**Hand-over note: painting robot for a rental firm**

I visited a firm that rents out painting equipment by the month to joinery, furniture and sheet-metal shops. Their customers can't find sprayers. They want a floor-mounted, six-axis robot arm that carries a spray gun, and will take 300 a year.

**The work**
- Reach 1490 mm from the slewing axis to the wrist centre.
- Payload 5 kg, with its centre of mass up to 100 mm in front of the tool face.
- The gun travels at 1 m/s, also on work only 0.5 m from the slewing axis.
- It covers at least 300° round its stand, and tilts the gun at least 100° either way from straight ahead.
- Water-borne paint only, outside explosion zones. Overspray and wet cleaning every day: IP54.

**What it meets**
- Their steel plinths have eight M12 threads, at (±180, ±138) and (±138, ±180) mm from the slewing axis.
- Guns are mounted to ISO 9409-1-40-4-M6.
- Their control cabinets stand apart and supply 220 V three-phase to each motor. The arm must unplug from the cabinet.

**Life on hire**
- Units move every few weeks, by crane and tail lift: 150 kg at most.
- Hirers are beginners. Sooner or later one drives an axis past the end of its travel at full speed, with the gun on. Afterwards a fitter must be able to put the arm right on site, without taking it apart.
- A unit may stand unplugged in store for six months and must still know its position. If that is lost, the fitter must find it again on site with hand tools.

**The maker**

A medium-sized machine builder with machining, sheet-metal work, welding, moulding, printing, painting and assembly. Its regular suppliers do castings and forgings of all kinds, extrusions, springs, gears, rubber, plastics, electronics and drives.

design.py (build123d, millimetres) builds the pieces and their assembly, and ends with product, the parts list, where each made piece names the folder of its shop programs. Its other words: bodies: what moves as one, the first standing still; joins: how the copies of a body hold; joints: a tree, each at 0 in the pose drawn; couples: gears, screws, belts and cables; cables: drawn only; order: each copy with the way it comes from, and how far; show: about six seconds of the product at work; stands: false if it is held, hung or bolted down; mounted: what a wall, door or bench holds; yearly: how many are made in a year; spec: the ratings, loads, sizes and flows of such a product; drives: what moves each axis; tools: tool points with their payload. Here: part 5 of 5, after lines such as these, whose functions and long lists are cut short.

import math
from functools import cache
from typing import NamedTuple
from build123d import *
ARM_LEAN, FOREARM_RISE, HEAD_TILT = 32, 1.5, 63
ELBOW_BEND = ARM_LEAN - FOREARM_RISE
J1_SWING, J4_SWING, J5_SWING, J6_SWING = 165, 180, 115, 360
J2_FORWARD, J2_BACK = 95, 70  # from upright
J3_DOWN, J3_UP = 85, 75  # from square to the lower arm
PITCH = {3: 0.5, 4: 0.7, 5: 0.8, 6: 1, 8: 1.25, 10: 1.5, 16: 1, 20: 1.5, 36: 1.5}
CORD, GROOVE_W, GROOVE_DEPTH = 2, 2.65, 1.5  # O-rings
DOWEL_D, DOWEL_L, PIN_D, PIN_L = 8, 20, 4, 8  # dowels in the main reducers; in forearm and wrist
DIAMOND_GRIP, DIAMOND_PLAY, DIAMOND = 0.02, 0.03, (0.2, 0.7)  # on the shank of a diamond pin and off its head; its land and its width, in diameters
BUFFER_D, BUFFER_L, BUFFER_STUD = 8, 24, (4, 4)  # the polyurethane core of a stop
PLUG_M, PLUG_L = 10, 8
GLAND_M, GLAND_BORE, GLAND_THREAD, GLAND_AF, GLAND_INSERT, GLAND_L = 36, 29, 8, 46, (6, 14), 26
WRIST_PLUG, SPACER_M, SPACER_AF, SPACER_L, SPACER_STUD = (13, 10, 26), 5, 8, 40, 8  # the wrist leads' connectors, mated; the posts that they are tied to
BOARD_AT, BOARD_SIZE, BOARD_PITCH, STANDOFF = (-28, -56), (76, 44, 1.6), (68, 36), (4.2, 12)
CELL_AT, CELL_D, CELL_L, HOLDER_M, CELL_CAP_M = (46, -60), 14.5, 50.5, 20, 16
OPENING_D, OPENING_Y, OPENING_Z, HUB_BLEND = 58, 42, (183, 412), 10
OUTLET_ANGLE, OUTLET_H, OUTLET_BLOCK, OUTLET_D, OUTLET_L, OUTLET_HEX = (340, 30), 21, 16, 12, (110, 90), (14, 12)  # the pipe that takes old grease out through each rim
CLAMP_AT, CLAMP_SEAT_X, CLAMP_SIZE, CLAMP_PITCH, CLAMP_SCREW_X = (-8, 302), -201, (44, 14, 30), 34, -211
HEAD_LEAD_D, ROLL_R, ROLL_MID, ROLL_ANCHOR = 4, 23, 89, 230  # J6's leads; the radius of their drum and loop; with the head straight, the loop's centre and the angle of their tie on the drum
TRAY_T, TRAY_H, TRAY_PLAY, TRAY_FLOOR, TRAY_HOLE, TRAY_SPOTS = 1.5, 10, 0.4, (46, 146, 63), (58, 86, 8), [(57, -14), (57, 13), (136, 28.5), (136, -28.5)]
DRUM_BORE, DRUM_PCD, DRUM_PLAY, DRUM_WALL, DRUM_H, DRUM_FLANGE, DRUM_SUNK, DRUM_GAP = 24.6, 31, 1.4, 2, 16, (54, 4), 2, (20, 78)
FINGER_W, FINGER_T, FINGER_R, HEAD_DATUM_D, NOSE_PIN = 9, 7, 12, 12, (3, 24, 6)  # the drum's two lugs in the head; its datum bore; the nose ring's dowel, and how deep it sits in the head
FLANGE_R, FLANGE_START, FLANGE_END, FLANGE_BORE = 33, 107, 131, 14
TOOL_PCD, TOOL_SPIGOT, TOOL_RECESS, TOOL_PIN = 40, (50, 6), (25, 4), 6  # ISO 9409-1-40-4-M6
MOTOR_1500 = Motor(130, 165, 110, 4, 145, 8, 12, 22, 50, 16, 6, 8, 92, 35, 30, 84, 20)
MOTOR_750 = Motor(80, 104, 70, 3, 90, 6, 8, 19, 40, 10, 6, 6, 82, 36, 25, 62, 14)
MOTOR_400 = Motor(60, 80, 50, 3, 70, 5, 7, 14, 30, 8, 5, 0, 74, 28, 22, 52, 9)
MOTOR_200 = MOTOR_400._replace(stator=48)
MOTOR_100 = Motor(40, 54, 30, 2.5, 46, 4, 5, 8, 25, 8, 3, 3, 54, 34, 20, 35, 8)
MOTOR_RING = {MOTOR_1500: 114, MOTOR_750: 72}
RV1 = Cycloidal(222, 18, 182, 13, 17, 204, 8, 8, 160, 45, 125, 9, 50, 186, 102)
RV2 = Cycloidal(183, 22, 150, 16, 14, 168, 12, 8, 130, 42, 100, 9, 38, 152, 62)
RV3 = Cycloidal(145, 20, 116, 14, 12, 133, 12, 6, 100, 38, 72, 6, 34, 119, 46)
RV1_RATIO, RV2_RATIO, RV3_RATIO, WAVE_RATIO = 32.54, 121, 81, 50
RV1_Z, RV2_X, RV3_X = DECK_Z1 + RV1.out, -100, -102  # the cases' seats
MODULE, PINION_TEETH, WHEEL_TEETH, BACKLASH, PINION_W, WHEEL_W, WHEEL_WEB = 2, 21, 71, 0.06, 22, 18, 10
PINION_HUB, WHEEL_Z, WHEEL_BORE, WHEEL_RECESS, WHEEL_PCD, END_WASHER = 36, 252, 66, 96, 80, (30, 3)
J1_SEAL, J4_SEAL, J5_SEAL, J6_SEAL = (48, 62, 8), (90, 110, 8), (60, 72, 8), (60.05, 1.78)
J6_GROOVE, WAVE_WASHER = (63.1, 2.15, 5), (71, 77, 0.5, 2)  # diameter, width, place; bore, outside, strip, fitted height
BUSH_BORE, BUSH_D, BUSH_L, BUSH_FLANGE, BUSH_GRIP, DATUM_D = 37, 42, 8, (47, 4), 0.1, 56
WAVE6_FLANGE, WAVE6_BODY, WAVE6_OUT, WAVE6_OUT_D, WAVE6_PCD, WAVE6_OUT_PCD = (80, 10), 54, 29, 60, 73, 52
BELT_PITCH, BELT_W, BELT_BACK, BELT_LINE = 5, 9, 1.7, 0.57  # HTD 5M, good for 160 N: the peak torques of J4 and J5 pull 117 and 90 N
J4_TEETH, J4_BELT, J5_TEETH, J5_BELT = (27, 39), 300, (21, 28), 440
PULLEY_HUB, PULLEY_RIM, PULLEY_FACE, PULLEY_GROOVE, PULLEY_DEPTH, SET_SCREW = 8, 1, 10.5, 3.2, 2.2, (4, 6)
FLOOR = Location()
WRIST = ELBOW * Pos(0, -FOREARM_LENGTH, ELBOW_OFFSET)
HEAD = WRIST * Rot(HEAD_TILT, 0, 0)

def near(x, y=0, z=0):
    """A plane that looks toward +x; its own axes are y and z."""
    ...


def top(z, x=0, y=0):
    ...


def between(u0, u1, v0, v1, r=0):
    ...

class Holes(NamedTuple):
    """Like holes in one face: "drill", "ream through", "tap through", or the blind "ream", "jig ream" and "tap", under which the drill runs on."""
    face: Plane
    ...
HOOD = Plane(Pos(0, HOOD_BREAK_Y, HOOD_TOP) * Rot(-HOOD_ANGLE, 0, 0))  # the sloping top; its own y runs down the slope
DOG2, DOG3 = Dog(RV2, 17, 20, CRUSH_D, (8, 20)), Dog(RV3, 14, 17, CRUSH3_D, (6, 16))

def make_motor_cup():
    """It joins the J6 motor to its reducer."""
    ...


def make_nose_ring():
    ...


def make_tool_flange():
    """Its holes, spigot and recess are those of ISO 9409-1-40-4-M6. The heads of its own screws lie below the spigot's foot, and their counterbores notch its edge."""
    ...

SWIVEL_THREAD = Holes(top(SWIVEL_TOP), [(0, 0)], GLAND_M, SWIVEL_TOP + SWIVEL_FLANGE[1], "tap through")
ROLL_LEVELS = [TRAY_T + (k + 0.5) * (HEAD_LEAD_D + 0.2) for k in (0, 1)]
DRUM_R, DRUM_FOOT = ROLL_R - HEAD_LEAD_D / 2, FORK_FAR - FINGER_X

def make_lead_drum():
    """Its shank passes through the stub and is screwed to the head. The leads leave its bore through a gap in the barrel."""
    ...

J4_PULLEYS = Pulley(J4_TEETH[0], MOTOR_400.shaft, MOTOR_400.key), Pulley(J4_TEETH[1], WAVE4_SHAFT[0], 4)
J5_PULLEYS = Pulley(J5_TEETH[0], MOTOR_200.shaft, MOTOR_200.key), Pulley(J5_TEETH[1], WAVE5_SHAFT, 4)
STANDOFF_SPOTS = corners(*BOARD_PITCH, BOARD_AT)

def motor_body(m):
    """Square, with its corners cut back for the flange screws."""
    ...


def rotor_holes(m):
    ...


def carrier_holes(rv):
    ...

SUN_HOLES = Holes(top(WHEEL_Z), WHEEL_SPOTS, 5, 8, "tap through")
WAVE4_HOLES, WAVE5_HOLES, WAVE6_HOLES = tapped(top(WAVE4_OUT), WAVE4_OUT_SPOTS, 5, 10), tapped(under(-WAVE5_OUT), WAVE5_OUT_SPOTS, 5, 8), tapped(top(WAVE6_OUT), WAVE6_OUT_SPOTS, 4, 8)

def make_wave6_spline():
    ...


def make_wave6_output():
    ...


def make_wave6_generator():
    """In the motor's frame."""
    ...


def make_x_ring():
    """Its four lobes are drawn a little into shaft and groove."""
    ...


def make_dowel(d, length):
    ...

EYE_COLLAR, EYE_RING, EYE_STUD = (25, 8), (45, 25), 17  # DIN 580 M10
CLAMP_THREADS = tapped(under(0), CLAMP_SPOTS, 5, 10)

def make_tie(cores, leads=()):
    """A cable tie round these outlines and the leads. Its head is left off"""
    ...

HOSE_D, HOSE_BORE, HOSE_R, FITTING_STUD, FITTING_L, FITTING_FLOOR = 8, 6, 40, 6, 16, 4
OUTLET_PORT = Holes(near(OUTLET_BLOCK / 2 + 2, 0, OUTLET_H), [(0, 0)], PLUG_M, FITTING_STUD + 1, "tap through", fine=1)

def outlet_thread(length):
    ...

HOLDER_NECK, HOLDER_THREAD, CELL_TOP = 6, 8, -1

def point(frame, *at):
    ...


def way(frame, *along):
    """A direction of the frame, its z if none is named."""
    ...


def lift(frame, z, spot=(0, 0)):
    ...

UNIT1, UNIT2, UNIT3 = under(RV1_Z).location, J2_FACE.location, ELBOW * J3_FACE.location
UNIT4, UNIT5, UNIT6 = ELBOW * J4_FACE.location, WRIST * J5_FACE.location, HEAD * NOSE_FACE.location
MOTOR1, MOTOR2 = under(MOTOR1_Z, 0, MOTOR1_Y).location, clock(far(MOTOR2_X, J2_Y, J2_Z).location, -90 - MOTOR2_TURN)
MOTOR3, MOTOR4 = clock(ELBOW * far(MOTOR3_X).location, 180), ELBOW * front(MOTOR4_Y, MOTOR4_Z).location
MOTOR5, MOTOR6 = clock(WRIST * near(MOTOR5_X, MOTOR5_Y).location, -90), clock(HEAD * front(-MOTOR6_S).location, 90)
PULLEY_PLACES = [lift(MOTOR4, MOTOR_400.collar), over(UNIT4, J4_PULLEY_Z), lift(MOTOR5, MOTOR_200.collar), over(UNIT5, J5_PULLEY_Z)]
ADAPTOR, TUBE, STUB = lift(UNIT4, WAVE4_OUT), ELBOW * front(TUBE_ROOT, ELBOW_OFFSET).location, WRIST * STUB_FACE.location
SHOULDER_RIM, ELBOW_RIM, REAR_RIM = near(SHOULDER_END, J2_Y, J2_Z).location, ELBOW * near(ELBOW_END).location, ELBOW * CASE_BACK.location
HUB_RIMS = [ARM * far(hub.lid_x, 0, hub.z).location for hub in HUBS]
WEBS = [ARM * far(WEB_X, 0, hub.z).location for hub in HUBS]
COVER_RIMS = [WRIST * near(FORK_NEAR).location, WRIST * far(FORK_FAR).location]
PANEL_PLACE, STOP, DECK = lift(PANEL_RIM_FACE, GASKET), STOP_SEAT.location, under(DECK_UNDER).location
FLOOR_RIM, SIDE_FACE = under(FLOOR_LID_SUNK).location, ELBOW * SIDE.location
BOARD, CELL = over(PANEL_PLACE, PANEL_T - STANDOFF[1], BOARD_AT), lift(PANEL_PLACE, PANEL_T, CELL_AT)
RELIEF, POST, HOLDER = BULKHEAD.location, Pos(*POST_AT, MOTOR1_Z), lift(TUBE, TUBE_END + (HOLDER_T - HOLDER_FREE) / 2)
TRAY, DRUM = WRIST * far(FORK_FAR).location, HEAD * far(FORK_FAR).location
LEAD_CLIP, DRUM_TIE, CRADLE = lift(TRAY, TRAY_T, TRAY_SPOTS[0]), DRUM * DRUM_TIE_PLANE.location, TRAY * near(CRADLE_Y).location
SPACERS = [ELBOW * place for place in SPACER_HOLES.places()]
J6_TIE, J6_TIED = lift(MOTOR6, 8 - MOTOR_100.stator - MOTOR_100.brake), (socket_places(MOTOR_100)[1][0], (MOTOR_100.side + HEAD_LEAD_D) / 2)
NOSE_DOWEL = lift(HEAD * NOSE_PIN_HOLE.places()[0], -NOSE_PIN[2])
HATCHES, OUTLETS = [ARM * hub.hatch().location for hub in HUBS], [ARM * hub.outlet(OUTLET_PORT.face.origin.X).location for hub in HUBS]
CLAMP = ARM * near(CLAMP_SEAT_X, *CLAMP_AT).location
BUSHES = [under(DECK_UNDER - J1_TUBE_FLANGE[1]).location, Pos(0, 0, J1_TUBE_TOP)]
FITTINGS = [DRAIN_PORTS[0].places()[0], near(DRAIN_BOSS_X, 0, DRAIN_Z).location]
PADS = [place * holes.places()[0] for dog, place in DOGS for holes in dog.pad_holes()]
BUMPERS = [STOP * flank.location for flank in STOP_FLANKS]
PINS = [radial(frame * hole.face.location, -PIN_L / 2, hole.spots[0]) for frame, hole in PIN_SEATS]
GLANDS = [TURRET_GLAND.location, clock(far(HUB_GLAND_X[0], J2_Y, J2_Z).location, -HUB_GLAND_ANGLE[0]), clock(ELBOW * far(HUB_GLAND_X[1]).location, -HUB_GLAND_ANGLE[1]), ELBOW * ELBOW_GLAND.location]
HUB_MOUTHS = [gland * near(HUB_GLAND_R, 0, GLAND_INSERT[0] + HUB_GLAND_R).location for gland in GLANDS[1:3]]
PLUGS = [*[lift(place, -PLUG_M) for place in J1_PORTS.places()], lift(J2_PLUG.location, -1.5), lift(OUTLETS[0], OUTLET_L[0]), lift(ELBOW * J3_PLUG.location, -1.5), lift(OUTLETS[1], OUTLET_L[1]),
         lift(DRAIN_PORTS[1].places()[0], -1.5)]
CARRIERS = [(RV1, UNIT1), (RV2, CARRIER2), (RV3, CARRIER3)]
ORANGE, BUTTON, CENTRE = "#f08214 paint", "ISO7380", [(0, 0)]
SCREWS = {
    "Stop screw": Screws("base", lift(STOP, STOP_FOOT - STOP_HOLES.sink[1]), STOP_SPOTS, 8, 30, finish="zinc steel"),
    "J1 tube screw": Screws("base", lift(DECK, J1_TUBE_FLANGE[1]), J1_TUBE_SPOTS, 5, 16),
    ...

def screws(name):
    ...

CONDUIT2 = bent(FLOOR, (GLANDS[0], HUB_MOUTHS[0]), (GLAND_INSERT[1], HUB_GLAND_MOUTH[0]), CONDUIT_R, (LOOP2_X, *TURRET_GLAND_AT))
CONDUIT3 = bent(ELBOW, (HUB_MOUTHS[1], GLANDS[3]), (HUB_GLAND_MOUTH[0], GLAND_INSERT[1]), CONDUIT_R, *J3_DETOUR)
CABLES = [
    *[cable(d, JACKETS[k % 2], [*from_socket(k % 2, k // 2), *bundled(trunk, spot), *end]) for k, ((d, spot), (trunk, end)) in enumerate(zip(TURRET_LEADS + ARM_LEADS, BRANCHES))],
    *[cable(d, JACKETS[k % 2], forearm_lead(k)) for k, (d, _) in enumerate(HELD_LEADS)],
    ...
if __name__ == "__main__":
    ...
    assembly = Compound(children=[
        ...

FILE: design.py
        J6_TIE * make_tie([motor_body(MOTOR_100)], [(HEAD_LEAD_D, J6_TIED)]),  # Motor tie
        DRUM * make_lead_drum(),  # Lead drum
        DRUM_TIE * make_tie([between(DRUM_R - DRUM_WALL - 0.1, DRUM_R, TRAY_T, TRAY_H)], [(HEAD_LEAD_D, (ROLL_R, z)) for z in ROLL_LEVELS]),  # Drum tie
        NOSE_DOWEL * make_dowel(*NOSE_PIN[:2]),  # Nose dowel
        MOTOR6 * make_motor_cup(),  # J6 motor cup
        MOTOR6 * make_wave6_generator(),  # J6 wave generator
        UNIT6 * make_wave6_spline(),  # J6 circular spline
        UNIT6 * make_wave6_output(),  # J6 flexspline
        lift(UNIT6, WAVE6_FLANGE[1]) * make_nose_ring(),  # Nose ring
        lift(UNIT6, WAVE6_FLANGE[1] + J6_GROOVE[2]) * make_x_ring(),  # J6 seal
        lift(UNIT6, WAVE6_OUT) * make_tool_flange(),  # Tool flange

        *screws("Stop screw"),  # Stop screw
        *screws("J1 tube screw"),  # J1 tube screw
        *screws("Base earth screw"),  # Base earth screw
        *screws("Relief screw"),  # Relief screw
        *screws("J1 carrier screw"),  # J1 carrier screw
        *screws("Floor screw"),  # Floor screw
        *screws("Panel screw"),  # Panel screw
        *screws("Socket screw"),  # Socket screw
        *screws("Board screw"),  # Board screw
        *screws("Centre gear screw"),  # Centre gear screw
        *screws("J1 case screw"),  # J1 case screw
        *screws("J1 motor screw"),  # J1 motor screw
        *screws("J1 end screw"),  # J1 end screw
        *screws("Hood screw"),  # Hood screw
        *screws("J2 case screw"),  # J2 case screw
        *screws("J2 dog screw"),  # J2 dog screw
        *screws("J2 motor screw"),  # J2 motor screw
        *screws("J2 end screw"),  # J2 end screw
        *screws("Shoulder cap screw"),  # Shoulder cap screw
        *screws("J2 carrier screw"),  # J2 carrier screw
        *screws("J3 carrier screw"),  # J3 carrier screw
        *screws("Arm earth screw"),  # Arm earth screw
        *screws("J2 lid screw"),  # J2 lid screw
        *screws("J3 lid screw"),  # J3 lid screw
        *screws("J2 hatch screw"),  # J2 hatch screw
        *screws("J3 hatch screw"),  # J3 hatch screw
        *screws("Clamp screw"),  # Clamp screw
        *screws("J3 case screw"),  # J3 case screw
        *screws("J3 dog screw"),  # J3 dog screw
        *screws("J3 motor screw"),  # J3 motor screw
        *screws("J3 end screw"),  # J3 end screw
        *screws("Elbow cap screw"),  # Elbow cap screw
        *screws("J4 motor screw"),  # J4 motor screw
        *screws("J4 plate screw"),  # J4 plate screw
        *screws("J4 case screw"),  # J4 case screw
        *screws("Rear lid screw"),  # Rear lid screw
        *screws("Side lid screw"),  # Side lid screw
        *screws("Adaptor screw"),  # Adaptor screw
        *screws("Sleeve screw"),  # Sleeve screw
        *screws("Tube root screw"),  # Tube root screw
        *screws("Tube tip screw"),  # Tube tip screw
        *screws("J5 case screw"),  # J5 case screw
        *screws("J5 motor screw"),  # J5 motor screw
        *screws("J5 plate screw"),  # J5 plate screw
        *screws("Stub screw"),  # Stub screw
        *screws("Lead clip screw"),  # Lead clip screw
        *screws("Tray screw"),  # Tray screw
        *screws("Drum screw"),  # Drum screw
        *screws("Near cover screw"),  # Near cover screw
        *screws("Far cover screw"),  # Far cover screw
        *screws("Head screw"),  # Head screw
        *screws("J6 motor screw"),  # J6 motor screw
        *screws("J6 end screw"),  # J6 end screw
        *screws("Nose screw"),  # Nose screw
        *screws("Flange screw"),  # Flange screw
    ])


# ---- The product ----
def copies(*names):
    """Every copy of a set; of other pieces the first copy, unless the name has its number."""
    counts = {name: len(s.spots) for name, s in SCREWS.items()} | {"Standoff": len(STANDOFF_SPOTS)} | dict.fromkeys(("J2 dog dowel", "J3 dog dowel", "J3 crush sleeve", "Post tie", "Lifting eye", "Elbow post", "Loom tie", "Cradle tie"), 2)
    return [copy for name in names for copy in ([name] if name[-2] == "-" else [f"{name}-{k + 1}" for k in range(counts.get(name, 1))])]


def made(folder, material, finish):
    return {"folder": folder, "material": material, "finish": finish}


def bought(name, finish, material, grams, *holes):
    entry = {"bought": name, "finish": finish, "material": material, "grams": grams}
    return entry | ({"threads": [t for group in holes for t in (group.threads() if isinstance(group, Holes) else [group])]} if holes else {})


def stud(m, length, pitch=None):
    return {"male": True, "d": m, "pitch": pitch or PITCH[m], "from": [0, 0, 0], "to": [0, 0, -length]}


def servo(axis, m, rating, *grams, leads="", in_grease=False):
    """A motor whose shaft runs in its reducer's grease has an oil seal in its flange."""
    seal = ", oil seal on the shaft" if in_grease else ""
    name = f"{axis} AC servo motor 220 V {rating}, with 24 V power-off brake of that torque and 17 bit multi-turn encoder{seal}{leads}"
    return {f"{axis} stator": bought(name, "black paint", "aluminium and copper", grams[0]), f"{axis} rotor": bought(name, "steel", "steel", grams[1], *rotor_holes(m)),
            f"{axis} brake": bought(name, "dark grey paint", "steel", grams[2]), f"{axis} encoder": bought(name, "#b02020 plastic", "PBT", grams[3])}


def cycloidal(axis, rv, model, grams, *input_holes):
    name = f"cycloidal reducer {model}, with main bearings and lip seal, painted on its open faces only"
    return {f"{axis} reducer case": bought(name, "black paint", "steel", grams[0]), f"{axis} reducer carrier": bought(name, "black paint", "steel", grams[1], carrier_holes(rv)),
            f"{axis} reducer input": bought(name, "steel", "steel", grams[2], *input_holes)}


def strain_wave(axis, model, holes, *grams):
    name = f"strain wave reducer {model}, {WAVE_RATIO}:1, with crossed roller bearing"
    return {f"{axis} circular spline": bought(name, "blackened steel", "steel", grams[0]), f"{axis} flexspline": bought(name, "steel", "steel", grams[1], holes),
            f"{axis} wave generator": bought(name, "steel", "steel", grams[2])}


def bearing(place, model, grams):
    name = f"ball bearing {model} ({place.lower()})"
    return {f"{place} bearing inner ring": bought(name, "steel", "bearing steel", grams / 3), f"{place} bearing outer ring": bought(name, "steel", "bearing steel", 2 * grams / 3)}


def o_ring(bore_d):
    return {"bought": f"ORING {bore_d:g}x{CORD}", "material": "rubber FKM"}


# The structural castings go out to be heat treated to T6 before they are machined.
CAST, ALLOY, SOFT_ALLOY, STEEL, GEAR_STEEL, RUBBER = "aluminium A356", "aluminium 6061-T6", "aluminium 3003-H14", "mild steel S235", "case-hardening steel 16MnCr5", "rubber FKM"
CELL_HOLDER = "panel-mount holder for one AA size cell, with sealed screw cap"
PIECES = {
    **{name: made(name.lower().replace(" ", "_"), CAST, ORANGE) for name in ("Base", "Turret", "Hood lid", "Shoulder cap", "Lower arm", "Elbow housing", "Elbow cap", "Rear lid", "Forearm tube", "Wrist fork", "Wrist cover", "Head")},
    **{name: made(name.lower().replace(" ", "_"), RUBBER, "black rubber") for name in ("Floor gasket", "Panel gasket", "Hood gasket", "Hub gasket", "Shoulder gasket", "Elbow gasket", "Rear gasket", "Side gasket", "Cover gasket", "Lead holder")},
    **{name: made(name.lower().replace(" ", "_"), ALLOY, "aluminium") for name in ("J4 motor pulley", "J4 pulley", "J5 motor pulley", "J5 pulley", "J6 motor cup")},
    **{name: made(name.lower().replace(" ", "_"), STEEL, ORANGE) for name in ("Floor lid", "Connector panel", "Hatch lid", "Side lid")},
    **{name: made(name.lower().replace(" ", "_"), STEEL, "zinc steel") for name in ("J4 motor plate", "J5 motor plate", "J1 pressure ring", "J2 pressure ring", "J3 pressure ring")},
    **{name: made(name.lower().replace(" ", "_"), SOFT_ALLOY, "aluminium") for name in ("Crush sleeve", "J3 crush sleeve")},
    "Stop block": made("stop_block", "steel C45", ORANGE),
    "J2 stop dog": made("j2_stop_dog", "steel C45", "zinc steel"),
    "J3 stop dog": made("j3_stop_dog", "steel C45", "zinc steel"),
    "J4 adaptor": made("j4_adaptor", ALLOY, ORANGE),
    "Hub lid": made("hub_lid", ALLOY, ORANGE),
    "Swivel bush": made("swivel_bush", "acetal (POM)", "black plastic") | {"threads": SWIVEL_THREAD.threads()},
    "Lead drum": made("lead_drum", "PA12", "white plastic"),
    "Lead tray": made("lead_tray", "PA12", "white plastic"),
    "Nose ring": made("nose_ring", ALLOY, ORANGE),
    "Pinion": made("pinion", GEAR_STEEL, "steel"),
    "Centre gear": made("centre_gear", GEAR_STEEL, "steel"),
    "J1 cable tube": made("j1_cable_tube", "steel C45", "blackened steel"),
    "J5 stub": made("j5_stub", "steel C45", "blackened steel"),
    "Tool flange": made("tool_flange", "steel C45", "blackened steel"),
    "J4 cable sleeve": made("j4_cable_sleeve", "acetal (POM)", "white plastic"),
    "Tube bush": made("tube_bush", "acetal (POM)", "white plastic"),
    "Battery board": made("battery_board", "FR4", "green plastic"),
    **servo("J1", MOTOR_1500, "1.5 kW 7.2 Nm", 4600, 1700, 1300, 250, in_grease=True),
    **servo("J2", MOTOR_1500, "1.5 kW 7.2 Nm", 4600, 1700, 1300, 250, in_grease=True),
    **servo("J3", MOTOR_750, "750 W 2.4 Nm", 1900, 650, 650, 120, in_grease=True),
    **servo("J4", MOTOR_400, "400 W 1.27 Nm", 950, 330, 420, 80),
    **servo("J5", MOTOR_200, "200 W 0.64 Nm", 680, 220, 420, 80, leads=", moulded-in leads"),
    **servo("J6", MOTOR_100, "100 W 0.32 Nm", 370, 110, 230, 50, leads=", moulded-in leads of sleeved high-flex cores", in_grease=True),
    **cycloidal("J1", RV1, f"RV-50C hollow, {RV1_RATIO}:1", (4600, 9200, 800), SUN_HOLES),
    **cycloidal("J2", RV2, f"RV-60N, {RV2_RATIO}:1, case reamed for two dowels", (3000, 5600, 280)),
    **cycloidal("J3", RV3, f"RV-20E, {RV3_RATIO}:1, case reamed for two dowels", (1600, 2900, 210)),
    **strain_wave("J4", "size 25, hollow shaft", WAVE4_HOLES, 700, 520, 380),
    **strain_wave("J5", "size 20, input shaft", WAVE5_HOLES, 520, 320, 160),
    **strain_wave("J6", "size 17, flange drilled for a dowel", WAVE6_HOLES, 260, 260, 80),
    **bearing("Lower", "6812", 105), **bearing("Upper", "6812", 105), **bearing("Stub", "6809-2RS", 39),
    "J4 belt": bought(f"timing belt HTD {J4_BELT}-{BELT_PITCH}M-{BELT_W}", "black rubber", "rubber", 10),
    "J5 belt": bought(f"timing belt HTD {J5_BELT}-{BELT_PITCH}M-{BELT_W}", "black rubber", "rubber", 15),
    "J1 seal": bought("rotary lip seal 48 x 62 x 8", "brown rubber", "rubber FKM", 14),
    "J4 seal": bought("rotary lip seal 90 x 110 x 8", "brown rubber", "rubber FKM", 38),
    "J5 seal": bought("rotary lip seal 60 x 72 x 8", "brown rubber", "rubber FKM", 15),
    "J6 seal": bought("rotary X-ring seal 60.05 x 1.78", "brown rubber", "rubber FKM", 1),
    "Wave washer": bought("wave spring washer for ball bearings 71 x 77 x 0.5, free height 4", "blackened steel", "spring steel", 1.4) | {"flexible": True},
    **{f"J{k + 1} case ring": o_ring(rv.ring) for k, (rv, _) in enumerate(CARRIERS)},
    **{f"J{k + 1} carrier ring": o_ring(rv.carrier_ring) for k, (rv, _) in enumerate(CARRIERS)},
    **{f"J{k + 1} motor ring": o_ring(MOTOR_RING[m]) for k, m in enumerate((MOTOR_1500, MOTOR_1500, MOTOR_750))},
    "J1 tube ring": o_ring(J1_SEAL[0] - 2 * GROOVE_DEPTH),
    **{name: bought("polyurethane buffer 8 x 24 with M4 stud", "black plastic", "polyurethane", 2, stud(*BUFFER_STUD)) for name in ("Bumper", "Dog pad")},
    **{f"J{k} dog dowel": bought("hardened dowel pin ISO 8734 {} x {}".format(*dog.dowel), "steel", "hardened steel", grams) for k, dog, grams in ((2, DOG2, 8), (3, DOG3, 3.5))},
    "Lifting eye": bought("eye bolt DIN 580 M10", "zinc steel", "steel", 100, stud(10, EYE_STUD)),
    **{f"{axis} {name}": bought(f"{form} conduit gland M36 x 1.5 for NW29, with locking clip and slit insert for {count} leads", "black plastic", "PA6", grams, stud(GLAND_M, GLAND_THREAD))
       for axis, count in (("J2", 9), ("J3", 8)) for name, form, grams in (("gland", "straight", 45), ("hub gland", "elbow", 65))},
    "Arm clamp": bought("split cable clamp with strain relief insert for 9 leads and two M5 threaded inserts", "black plastic", "PA6", 22, CLAMP_THREADS),
    "Outlet elbow": bought("grease elbow M10 x 1, male and female", "nickel", "brass", 55, stud(PLUG_M, FITTING_STUD, 1), OUTLET_PORT),
    **{f"J{k} outlet pipe": bought(f"grease extension M10 x 1, male and female, {length} long", "zinc steel", "steel", round(0.72 * length), stud(PLUG_M, FITTING_STUD, 1), outlet_thread(length)) for k, length in enumerate(OUTLET_L, 2)},
    **{name: bought(f"corrugated conduit NW29, {round(path.length, -1):g} long", "black plastic", "PA12", round(0.13 * path.length)) for name, path in (("J2 conduit", CONDUIT2), ("J3 conduit", CONDUIT3))},
    "Drain hose": bought("polyurethane grease hose 8 x 6", "black plastic", "polyurethane", 5) | {"flexible": True},
    "Hose fitting": bought("push-in fitting M10 x 1 for 8 mm hose, with hexagon socket", "nickel", "brass", 9, stud(PLUG_M, FITTING_STUD, 1)),
    "Lead post": bought("hexagon spacer with stud M8 x 100", "zinc steel", "steel", 118, stud(8, 12)),
    "Elbow post": bought(f"hexagon spacer with stud M{SPACER_M} x {SPACER_L}", "zinc steel", "steel", 18, stud(SPACER_M, SPACER_STUD)),
    **{name: bought("cable tie 3.6 x 200", "black plastic", "PA6", 0.6) | {"flexible": True} for name in ("Post tie", "Loom tie", "Plug tie", "Cradle tie", "Drum tie", "Motor tie")},
    "Strain relief": bought("split cable entry frame with strain relief insert for 13 leads", "black plastic", "PA6", 55),
    "Wrist plug": bought("in-line crimp connector, 2 x 4 poles at 3 mm, latching, key A, 8.5 A 600 V, with a leading earth contact", "black plastic", "PA6", 4),
    "Wrist encoder plug": bought("in-line crimp connector, 2 x 4 poles at 3 mm, latching, key B, gold contacts for three pairs and the screen", "white plastic", "PA6", 4),
    "Lead clip": bought("P-clip for flat cable 8 x 4", "white plastic", "PA6", 1),
    "Grease plug": bought("screw plug DIN 906 M10 x 1", "zinc steel", "steel", 4, stud(PLUG_M, PLUG_L, 1)),
    "End washer": bought("washer 8.4 x 30 x 3", "steel", "steel", 15),
    "Earth lug": bought("ring terminal M6, 2.5 mm2", "tin", "copper", 3),
    "Power socket": bought("modular industrial connector size 16B, keyed, male: 6 poles 40 A 690 V, 20 poles 16 A 500 V, 8 poles 10 A and earth, bulkhead housing", "grey paint", "aluminium", 300),
    "Encoder socket": bought("industrial connector size 10B, keyed, female: 42 poles 10 A 250 V, bulkhead housing", "grey paint", "aluminium", 200),
    "Socket gasket": bought("flange gasket for size 16B housings", "black rubber", RUBBER, 2),
    "Encoder socket gasket": bought("flange gasket for size 10B housings", "black rubber", RUBBER, 2),
    "Battery": bought("lithium primary battery ER14505 3.6 V 2.6 Ah", "#5a3c96 plastic", "lithium cell", 20),
    "Battery holder": bought(CELL_HOLDER, "black plastic", "PA6", 10, stud(HOLDER_M, HOLDER_THREAD), Holes(top(HOLDER_NECK), CENTRE, CELL_CAP_M, HOLDER_NECK + 2, "tap through")),
    "Battery cap": bought(CELL_HOLDER, "black plastic", "PA6", 4, stud(CELL_CAP_M, HOLDER_NECK)),
    "Standoff": {"bought": f"STANDOFF M3x{STANDOFF[1]}"},
    **{name: bought(f"hardened and ground diamond dowel pin {d} x {length}, shank p6, head {d - DIAMOND_PLAY:g}", "steel", "hardened steel", grams)
       for name, d, length, grams in (("Dowel", DOWEL_D, DOWEL_L, 6), ("Clocking pin", PIN_D, PIN_L, 0.6))},
    "Nose dowel": {"bought": "ISO2338 {}x{}".format(*NOSE_PIN)},
    "Set screw": {"bought": "ISO4026 M{}x{}".format(*SET_SCREW)},
    **{name: {"bought": f"{s.standard} M{s.m}x{s.length}", "finish": s.finish} for name, s in SCREWS.items()},
}


def fixed_parts(axis):
    return f"{axis} stator", f"{axis} brake", f"{axis} encoder"


PLUG_NAMES = [f"{name}-{k}" for k in range(1, 5) for name in ("Wrist plug", "Wrist encoder plug")]
RIDERS = {
    "base": ["Base"],
    "turret": ["Turret", "J1 reducer case", "J1 case ring", "Upper bearing outer ring", "Wave washer", "J1 seal", *fixed_parts("J1"), "J1 motor ring", "Hood gasket", "Hood lid", "Lifting eye", "J2 reducer case", "J2 case ring",
               "J2 stop dog", "Dog pad-1", "Dog pad-2", *fixed_parts("J2"), "J2 motor ring", "Shoulder gasket", "Shoulder cap", "J2 gland", "Grease plug-1", "Grease plug-2", "Grease plug-3",
               "J2 dog dowel", "Crush sleeve-3", "Crush sleeve-4", "Lead post", "Post tie", "J2 conduit", "J2 hub gland", "Swivel bush-1"],
    "arm": ["Lower arm", "J2 reducer carrier", "J2 carrier ring", "J3 reducer carrier", "J3 carrier ring", "Dowel-2", "Dowel-3", "Grease plug-4", "Grease plug-6", "Arm clamp", "Earth lug-2",
            "J2 pressure ring", "J3 pressure ring", "J2 outlet pipe", "J3 outlet pipe", *[f"{name}-{k}" for name in ("Hub gasket", "Hub lid", "Hatch lid", "Outlet elbow") for k in (1, 2)]],
    "elbow": ["Elbow housing", "J3 reducer case", "J3 case ring", "J3 stop dog", "Dog pad-3", "Dog pad-4", *fixed_parts("J3"), "J3 motor ring", "Elbow gasket", "Elbow cap", *fixed_parts("J4"), "J4 motor plate", "J4 belt",
              "J4 circular spline", "J4 seal", "Rear gasket", "Rear lid", "Side gasket", "Side lid", "J3 gland", "J3 conduit", "Grease plug-5", "J3 dog dowel", "J3 crush sleeve",
              "J3 hub gland", "Swivel bush-2", "Elbow post", "Loom tie", "Plug tie", *PLUG_NAMES[4:]],
    "forearm": ["Forearm tube", "J4 flexspline", "J4 adaptor", "J4 cable sleeve", "Wrist fork", *fixed_parts("J5"), "J5 motor plate", "J5 belt", "J5 circular spline", "J5 stub", "Stub bearing inner ring",
                "J5 seal", "Lead holder", "Lead clip", "Lead tray", "Cradle tie", *PLUG_NAMES[:4], "Cover gasket-1", "Cover gasket-2", "Wrist cover-1", "Wrist cover-2",
                *[f"Clocking pin-{k}" for k in (1, 2, 3)]],
    "head": ["Head", "J5 flexspline", "Stub bearing outer ring", *fixed_parts("J6"), "J6 motor cup", "J6 circular spline", "Nose ring", "J6 seal", "Motor tie", "Clocking pin-4", "Lead drum", "Drum tie", "Nose dowel"],
    "flange": ["Tool flange", "J6 flexspline", "Clocking pin-5"],
    "J1 input": ["J1 reducer input", "Centre gear", "Lower bearing inner ring", "Upper bearing inner ring"],
    "J1 rotor": ["J1 rotor", "Pinion", "End washer"],
    "J2 rotor": ["J2 rotor", "J2 reducer input"],
    "J3 rotor": ["J3 rotor", "J3 reducer input"],
    "J4 rotor": ["J4 rotor", "J4 motor pulley", "Set screw-1"],
    "J4 input": ["J4 wave generator", "J4 pulley", "Set screw-2"],
    "J5 rotor": ["J5 rotor", "J5 motor pulley", "Set screw-3"],
    "J5 input": ["J5 wave generator", "J5 pulley", "Set screw-4"],
    "J6 rotor": ["J6 rotor", "J6 wave generator"],
}


def hinge(name, on, moves, frame, *span, sense=1):
    return {"name": name, "type": "hinge", "on": on, "moves": moves, "at": point(frame, 0, 0, 0), "axis": way(frame, 0, 0, sense)} | ({"range": list(span)} if span else {})


def unit(follows, drive, ratio, *between):
    return {"follows": follows, "drive": drive, "ratio": ratio, "between": copies(*between), "unit": True}


def drive(axis, rated, peak, speed):
    return {"joint": axis, "by": copies(f"{axis} stator", f"{axis} rotor"), "rated": rated, "peak": peak, "speed": speed, "brake": True}

def go(seconds, *angles):
    return {"move": {f"J{k}": angle for k, angle in enumerate(angles, 1)}, "seconds": seconds}


def stroke(seconds, *angles):
    return go(seconds, *angles) | {"steady": True}


# ---- Order of assembly ----
def first(*names):
    return {"put": copies(*names)}


def put(frame, travel, *names):
    """From the frame's +z; from its -z if the travel is negative."""
    return {"put": [name for one in names for name in ([one] if one[0] == "@" else copies(one))], "from": way(frame, 0, 0, math.copysign(1, travel)), "travel": abs(travel)}


def steer(frame, name, *moves):
    return {"put": [name] if name[0] == "@" else copies(name), "path": [way(frame, *move) for move in moves]}


def tighten(*names):
    return [put(SCREWS[name].face, SCREWS[name].length + 2, name) for name in names]


def thread_in(name):
    """Screws between the tube's flanges come in from the side, half of the ring at a time."""
    s, names = SCREWS[name], copies(name)
    return [{"put": half, "path": [way(s.face, 0, 0, s.length + 2), way(s.face, 0, side, 0)]} for half, side in ((names[:len(names) // 2], 80), (names[len(names) // 2:], -80))]


def group(name, *steps):
    return {"group": name, "steps": [one for step in steps for one in (step if isinstance(step, list) else [step])]}


def motor_unit(axis):
    return first(*fixed_parts(axis), f"{axis} rotor")


def rings(place):
    return f"{place} bearing inner ring", f"{place} bearing outer ring"


def pulley_on(k, name, travel=30):
    return [put(PULLEY_PLACES[k], travel, name), put(PULLEY_PLACES[k] * (J4_PULLEYS + J5_PULLEYS)[k].set_screw(), 8, f"Set screw-{k + 1}")]


def main_reducer(k, frame):
    axis = f"J{k}"
    return [group(f"{axis} reducer", first(f"{axis} reducer case", f"{axis} reducer carrier"), put(frame, -30, f"{axis} case ring"), put(frame, 10, f"{axis} carrier ring"), put(frame, 15, f"Dowel-{k}")),
            put(frame, 120, f"@{axis} reducer"), *tighten(f"{axis} case screw")]


def laid(how, *names):
    return {"put": copies(*names), "in_place": how}


def buffer_on(place, core, crush_sleeve):
    return [put(place, 10, core), put(place, BUFFER_L + 2, crush_sleeve)]


def clocked(k):
    return put(PINS[k - 1], PIN_L, f"Clocking pin-{k}")


def stop_dog(axis, frame, *pads):
    name = f"{axis} stop dog"
    return [group(name, first(name), *[buffer_on(PADS[k - 1], f"Dog pad-{k}", crush_sleeve) for k, crush_sleeve in pads]),
            put(frame, 15, f"{axis} dog dowel"), put(frame, 40, f"@{name}"), *tighten(f"{axis} dog screw")]


def grease_outlet(k, plug):
    return [put(WEBS[k], 70, f"Outlet elbow-{k + 1}"), put(OUTLETS[k], OUTLET_L[k] + 10, f"J{k + 2} outlet pipe"), put(OUTLETS[k], 12, plug)]


def main_motor(axis, frame, *on_shaft):
    return [group(f"{axis} motor", motor_unit(axis), put(frame, 60, f"{axis} motor ring"), *[put(frame, 50, name) for name in on_shaft], tighten(f"{axis} end screw")),
            put(frame, -330, f"@{axis} motor"), *tighten(f"{axis} motor screw")]


def close(frame, gasket, lid, screw_set, travel=30):
    return [put(frame, travel, gasket), put(frame, travel, lid), *tighten(screw_set)]


# The belts are endless, not wound on: each is hung on its motor's pulley, eased onto the other with the motor slid in, and tensioned before the plate's screws are tightened
# J4's belt is guided, and its tension measured, through the side window.
# The pins of J4 adaptor, head and tool flange are pressed in while these lie on an anvil, and slip into the reducers. In through holes the punch bottoms on the face, and leaves half of the pin standing.
# The harness is drawn in, with the arm's clamp on it, before the glands, clips and lids close on it. The motors of J5 and J6 go in with their leads and plugs ahead of them.
# Joints of metal on metal in forearm and wrist get liquid sealant. Last, each axis is set to its zero with the gauge.
ORDER = group(
    "robot",
    first("Base"),
    put(STOP, 40, "Stop block"), tighten("Stop screw"), *[buffer_on(place, f"Bumper-{k}", f"Crush sleeve-{k}") for k, place in enumerate(BUMPERS, 1)],
    group("turret", first("Turret"),
          put(FLOOR, -90, "J1 seal"), put(PLUGS[0], 25, "Grease plug-1", "Grease plug-2"),
          put(FLOOR, -80, "Wave washer"),
          group("centre gear", first("J1 reducer input"), put(FLOOR, 50, "Centre gear"), tighten("Centre gear screw"), put(FLOOR, -20, *rings("Lower")), put(FLOOR, 20, *rings("Upper"))),
          put(FLOOR, -90, "@centre gear"), main_reducer(1, UNIT1)),
    put(FLOOR, 130, "@turret"), put(DECK, 160, "J1 pressure ring"), tighten("J1 carrier screw"),
    group("cable tube", first("J1 cable tube"), put(FLOOR, 150, "J1 tube ring"), [put(place, BUSH_L + 2, f"Tube bush-{k}") for k, place in enumerate(BUSHES, 1)]),
    put(DECK, 160, "@cable tube"), tighten("J1 tube screw"),
    [put(place, FITTING_L, f"Hose fitting-{k}") for k, place in enumerate(FITTINGS, 1)], laid("threaded", "Drain hose"), put(PLUGS[6], 15, "Grease plug-7"),
    put(RELIEF, 130, "Earth lug-1"), tighten("Base earth screw"), put(RELIEF, 130, "Strain relief"), tighten("Relief screw"),
    put(POST, 250, "Lead post"), main_motor("J1", MOTOR1, "Pinion", "End washer"),
    main_reducer(2, UNIT2), stop_dog("J2", UNIT2, (1, "Crush sleeve-3"), (2, "Crush sleeve-4")), main_motor("J2", MOTOR2, "J2 reducer input"), put(PLUGS[2], 15, "Grease plug-3"),
    put(UNIT2, 60, "Lower arm"), put(WEBS[0], 70, "J2 pressure ring"), tighten("J2 carrier screw"), grease_outlet(0, "Grease plug-4"),
    group("elbow", first("Elbow housing"),
          main_reducer(3, UNIT3), stop_dog("J3", UNIT3, (3, "J3 crush sleeve-1"), (4, "J3 crush sleeve-2")), main_motor("J3", MOTOR3, "J3 reducer input"), put(PLUGS[4], 15, "Grease plug-5"),
          group("J4 motor", motor_unit("J4"), put(MOTOR4, 40, "J4 motor plate"), tighten("J4 motor screw"), pulley_on(0, "J4 motor pulley")),
          steer(MOTOR4, "@J4 motor", (0, 42, 0), (0, 0, -190)),
          group("J4 reducer", first("J4 circular spline", "J4 flexspline", "J4 wave generator"), pulley_on(1, "J4 pulley")),
          put(UNIT4, 110, "@J4 reducer"), tighten("J4 case screw"), laid("wound", "J4 belt"), tighten("J4 plate screw"), put(UNIT4, 15, "J4 seal"),
          group("J4 adaptor", first("J4 adaptor"), clocked(2), clocked(1)),
          put(UNIT4, 20, "@J4 adaptor"), tighten("Adaptor screw"), put(UNIT4, 125, "J4 cable sleeve"), tighten("Sleeve screw"), put(SPACERS[0], 80, "Elbow post")),
    put(UNIT3, -60, "@elbow"), put(WEBS[1], 60, "J3 pressure ring"), tighten("J3 carrier screw"), grease_outlet(1, "Grease plug-6"), put(WEBS[1], 60, "Earth lug-2"), tighten("Arm earth screw"),
    *[[put(place, 10, f"Hatch lid-{k}"), *tighten(f"J{k + 1} hatch screw")] for k, place in enumerate(HATCHES, 1)],
    put(TUBE, 30, "Forearm tube"), thread_in("Tube root screw"),
    group("wrist", first("Wrist fork"), put(UNIT5, 45, "J5 seal"), group("head", first("Head"), clocked(4)), put(TUBE, 150, "@head"),
          group("J5 reducer", first("J5 circular spline", "J5 flexspline", "J5 wave generator"), pulley_on(3, "J5 pulley", -30)),
          put(UNIT5, 60, "@J5 reducer"), tighten("J5 case screw", "Head screw"),
          group("stub", first("J5 stub"), put(STUB, -15, *rings("Stub"))), put(STUB, 40, "@stub"), tighten("Stub screw"),
          group("J5 motor", motor_unit("J5"), put(MOTOR5, 40, "J5 motor plate"), tighten("J5 motor screw"), pulley_on(2, "J5 motor pulley")),
          put(MOTOR5, 130, "@J5 motor"), laid("wound", "J5 belt"), tighten("J5 plate screw"),
          group("J6 motor", motor_unit("J6"), put(MOTOR6, 40, "J6 motor cup"), tighten("J6 motor screw"), put(MOTOR6, 30, "J6 wave generator"), tighten("J6 end screw"), laid("tied", "Motor tie")),
          put(UNIT6, 30, "Nose dowel"), put(MOTOR6, 145, "@J6 motor"), put(UNIT6, 20, "J6 circular spline", "J6 flexspline"),
          group("nose ring", first("Nose ring"), put(UNIT6, -15, "J6 seal")), put(UNIT6, 40, "@nose ring"), tighten("Nose screw"),
          group("tool flange", first("Tool flange"), clocked(5)), put(UNIT6, 20, "@tool flange"), tighten("Flange screw"), put(TUBE, -20, "Lead holder"), clocked(3)),
    put(TUBE, 30, "@wrist"), thread_in("Tube tip screw"),
    put(GLANDS[0], 15, "J2 gland"), put(GLANDS[3], 15, "J3 gland"), [laid("tied", name) for name in copies("Post tie", "Loom tie")],
    put(DRUM, 60, "Lead drum"), tighten("Drum screw"), laid("tied", "Drum tie"), put(TRAY, 30, "Lead tray"), tighten("Tray screw"), put(LEAD_CLIP, 15, "Lead clip"), tighten("Lead clip screw"),
    [put(TRAY, 25, name) for name in PLUG_NAMES[:4]], [laid("tied", name) for name in copies("Cradle tie")], [put(SPACERS[1], 70, name) for name in PLUG_NAMES[4:]], laid("tied", "Plug tie"),
    steer(CLAMP, "Arm clamp", (0, 0, 2), (OPENING_Y - CLAMP_AT[0], OPENING_Z[1] - CLAMP_AT[1], 0), (0, 0, 70)), tighten("Clamp screw"),
    *[[group(f"hub lid {k}", first(f"Hub lid-{k}"), put(rim, -40, f"Swivel bush-{k}"), put(rim, 15, f"J{k + 1} hub gland"), put(mouth, 20, f"J{k + 1} conduit")),
       *close(rim, f"Hub gasket-{k}", f"@hub lid {k}", f"J{k + 1} lid screw")] for k, (rim, mouth) in enumerate(zip(HUB_RIMS, HUB_MOUTHS), 1)],
    group("panel", first("Connector panel"), put(PANEL_PLACE, 15, "Standoff"), put(PANEL_PLACE, 5, "Socket gasket", "Encoder socket gasket"), put(PANEL_PLACE, 20, "Power socket", "Encoder socket"), tighten("Socket screw"),
          put(BOARD, 20, "Battery board"), tighten("Board screw"), put(CELL, 65, "Battery holder")),
    close(PANEL_PLACE, "Panel gasket", "@panel", "Panel screw", 70), put(CELL, 65, "Battery"), put(CELL, 10, "Battery cap"),
    close(FLOOR_RIM, "Floor gasket", "Floor lid", "Floor screw"),
    put(HOOD.location, 30, "Hood gasket"), put(HOOD.location, 30, "Hood lid"), steer(HOOD.location, "Hood screw", (0, 0, 30), (0, 300, 0)),
    close(SHOULDER_RIM, "Shoulder gasket", "Shoulder cap", "Shoulder cap screw"),
    close(ELBOW_RIM, "Elbow gasket", "Elbow cap", "Elbow cap screw"),
    close(REAR_RIM, "Rear gasket", "Rear lid", "Rear lid screw"),
    close(SIDE_FACE, "Side gasket", "Side lid", "Side lid screw", 15),
    close(COVER_RIMS[0], "Cover gasket-1", "Wrist cover-1", "Near cover screw"),
    close(COVER_RIMS[1], "Cover gasket-2", "Wrist cover-2", "Far cover screw"),
    put(FLOOR, 25, "Lifting eye"),
)["steps"]

product = {
    "name": "Six-axis painting robot, 1490 mm, 5 kg",
    "yearly": 300,
    "pieces": PIECES,
    "bodies": {body: copies(*names, *[name for name, s in SCREWS.items() if s.body == body]) for body, names in RIDERS.items()},
    # The stand-offs are self-clinching: their knurls are pressed into the panel
    "joins": [copies(a, b) + [kind] for a, b, kind in [
        ("Upper bearing inner ring", "J1 reducer input", "press"), ("Lower bearing inner ring", "J1 reducer input", "press"), ("Stub bearing inner ring", "J5 stub", "press"),
        ("J1 seal", "Turret", "press"), ("J4 seal", "Elbow housing", "press"), ("J5 seal", "Wrist fork", "press"),
        *[(f"{axis} conduit", f"{axis} {gland}", "clamp") for axis in ("J2", "J3") for gland in ("gland", "hub gland")],
        ("Motor tie", "J6 brake", "tie"), ("Drum tie", "Lead drum", "tie"), ("Plug tie", "Elbow post-2", "tie"), ("Nose dowel", "Head", "press"),
        *[(f"Cradle tie-{2 - k % 2}" if k < 4 else "Plug tie", name, "tie") for k, name in enumerate(PLUG_NAMES)],
        *[join for k in (1, 2) for join in (
            (f"Crush sleeve-{k}", f"Bumper-{k}", "press"), (f"Crush sleeve-{k + 2}", f"Dog pad-{k}", "press"), (f"J3 crush sleeve-{k}", f"Dog pad-{k + 2}", "press"),
            (f"J2 dog dowel-{k}", "J2 reducer case", "press"), (f"J3 dog dowel-{k}", "J3 reducer case", "press"), (f"Tube bush-{k}", "J1 cable tube", "press"),
            (f"Tube bush-{k}", "J1 cable tube", "snap"),
            ("Drain hose", f"Hose fitting-{k}", "press"), (f"Post tie-{k}", "Lead post", "tie"), (f"Loom tie-{k}", "Elbow post-1", "tie"), (f"Cradle tie-{k}", "Lead tray", "tie"))],
        *[(f"Clocking pin-{k}", name, "press") for k, name in enumerate(("J4 adaptor", "J4 adaptor", "Wrist fork", "Head", "Tool flange"), 1)],
        *[(f"Dowel-{k}", f"J{k} reducer carrier", "press") for k in (1, 2, 3)], *[(name, "Connector panel", "press") for name in copies("Standoff")]]],
    # The ranges are the controller's. The hard stops of J1, J2 and J3 meet OVERRUN beyond them; the wrist has none.
    "joints": [
        hinge("J1", "base", "turret", Pos(0, 0, RV1_Z), -J1_SWING, J1_SWING),
        hinge("J2", "turret", "arm", UNIT2, -J2_FORWARD - ARM_LEAN, J2_BACK - ARM_LEAN),
        hinge("J3", "arm", "elbow", UNIT3, ELBOW_BEND - J3_DOWN, ELBOW_BEND + J3_UP),
        hinge("J4", "elbow", "forearm", UNIT4, -J4_SWING, J4_SWING),
        hinge("J5", "forearm", "head", WRIST * near(0).location, -J5_SWING - HEAD_TILT, J5_SWING - HEAD_TILT),
        hinge("J6", "head", "flange", UNIT6, -J6_SWING, J6_SWING),
        hinge("J1 input", "turret", "J1 input", Pos(0, 0, WHEEL_Z)),
        hinge("J1 rotor", "turret", "J1 rotor", MOTOR1, sense=-1),
        hinge("J2 rotor", "turret", "J2 rotor", MOTOR2),
        hinge("J3 rotor", "elbow", "J3 rotor", MOTOR3),
        hinge("J4 input", "elbow", "J4 input", UNIT4),
        hinge("J4 rotor", "elbow", "J4 rotor", MOTOR4),
        hinge("J5 input", "forearm", "J5 input", UNIT5),
        hinge("J5 rotor", "forearm", "J5 rotor", MOTOR5),
        hinge("J6 rotor", "head", "J6 rotor", MOTOR6),
    ],
    "couples": [
        unit("J1 input", "J1", -RV1_RATIO, "J1 reducer input", "J1 reducer carrier"),
        {"follows": "J1 rotor", "drive": "J1 input", "ratio": -WHEEL_TEETH / PINION_TEETH, "between": copies("Pinion", "Centre gear")},
        unit("J2 rotor", "J2", RV2_RATIO, "J2 reducer input", "J2 reducer carrier"),
        unit("J3 rotor", "J3", -RV3_RATIO, "J3 reducer input", "J3 reducer carrier"),
        *[unit(follower, axis, -WAVE_RATIO, f"{axis} wave generator", f"{axis} flexspline") for axis, follower in (("J4", "J4 input"), ("J5", "J5 input"), ("J6", "J6 rotor"))],
        *[{"follows": f"{axis} rotor", "drive": f"{axis} input", "between": copies(f"{axis} motor pulley", f"{axis} pulley"), "belt": f"{axis} belt-1"} for axis in ("J4", "J5")],
    ],
    # Each rating is the lesser of the reducer's and the motor's through the gearing, at 80 % (cycloidal) or 70 % (strain wave).
    "drives": [drive("J1", 490, 1225, 163), drive("J2", 600, 1500, 148), drive("J3", 155, 412, 223), drive("J4", 51, 127, 250), drive("J5", 29, 70, 270), drive("J6", 11, 33, 337)],
    "tools": [{"on": "Tool flange-1", "at": point(HEAD, 0, -FLANGE_END, 0), "payload_kg": 5}],
    "cables": CABLES,
    "order": ORDER,
    "show": [
        go(1, -30, -66, 19, -39, -115, 27), stroke(0.5, 0, -54, 3, 0, -113, 0), stroke(0.5, 30, -66, 19, 39, -115, -27),
        go(0.3, 30, -58, 26, 48, -104, -40), stroke(0.5, 0, -45, 9, 0, -97, 0), stroke(0.5, -30, -58, 26, -48, -104, 40),
        go(1.1, -23, -85, 95, 0, 39, -113), stroke(0.8, 23, -85, 95, 0, 39, -67),
        go(1.1, 0, 0, 0, 0, 0, 0),
    ],
    "stands": False,
    # It is lifted with all axes at zero, by a sling of three legs: to both eyes, and to a third eye bolt in the elbow's roof.
    "mounted": ["Base-1"],
    # It has no purge and no explosion protection: it is for water-borne and other paints that don't burn, outside hazardous zones.
    "spec": {"grams": 130000, "volts": 220, "ip": 54, "mates": [["Tool flange-1", f"PCD {TOOL_PCD}"]]},
}
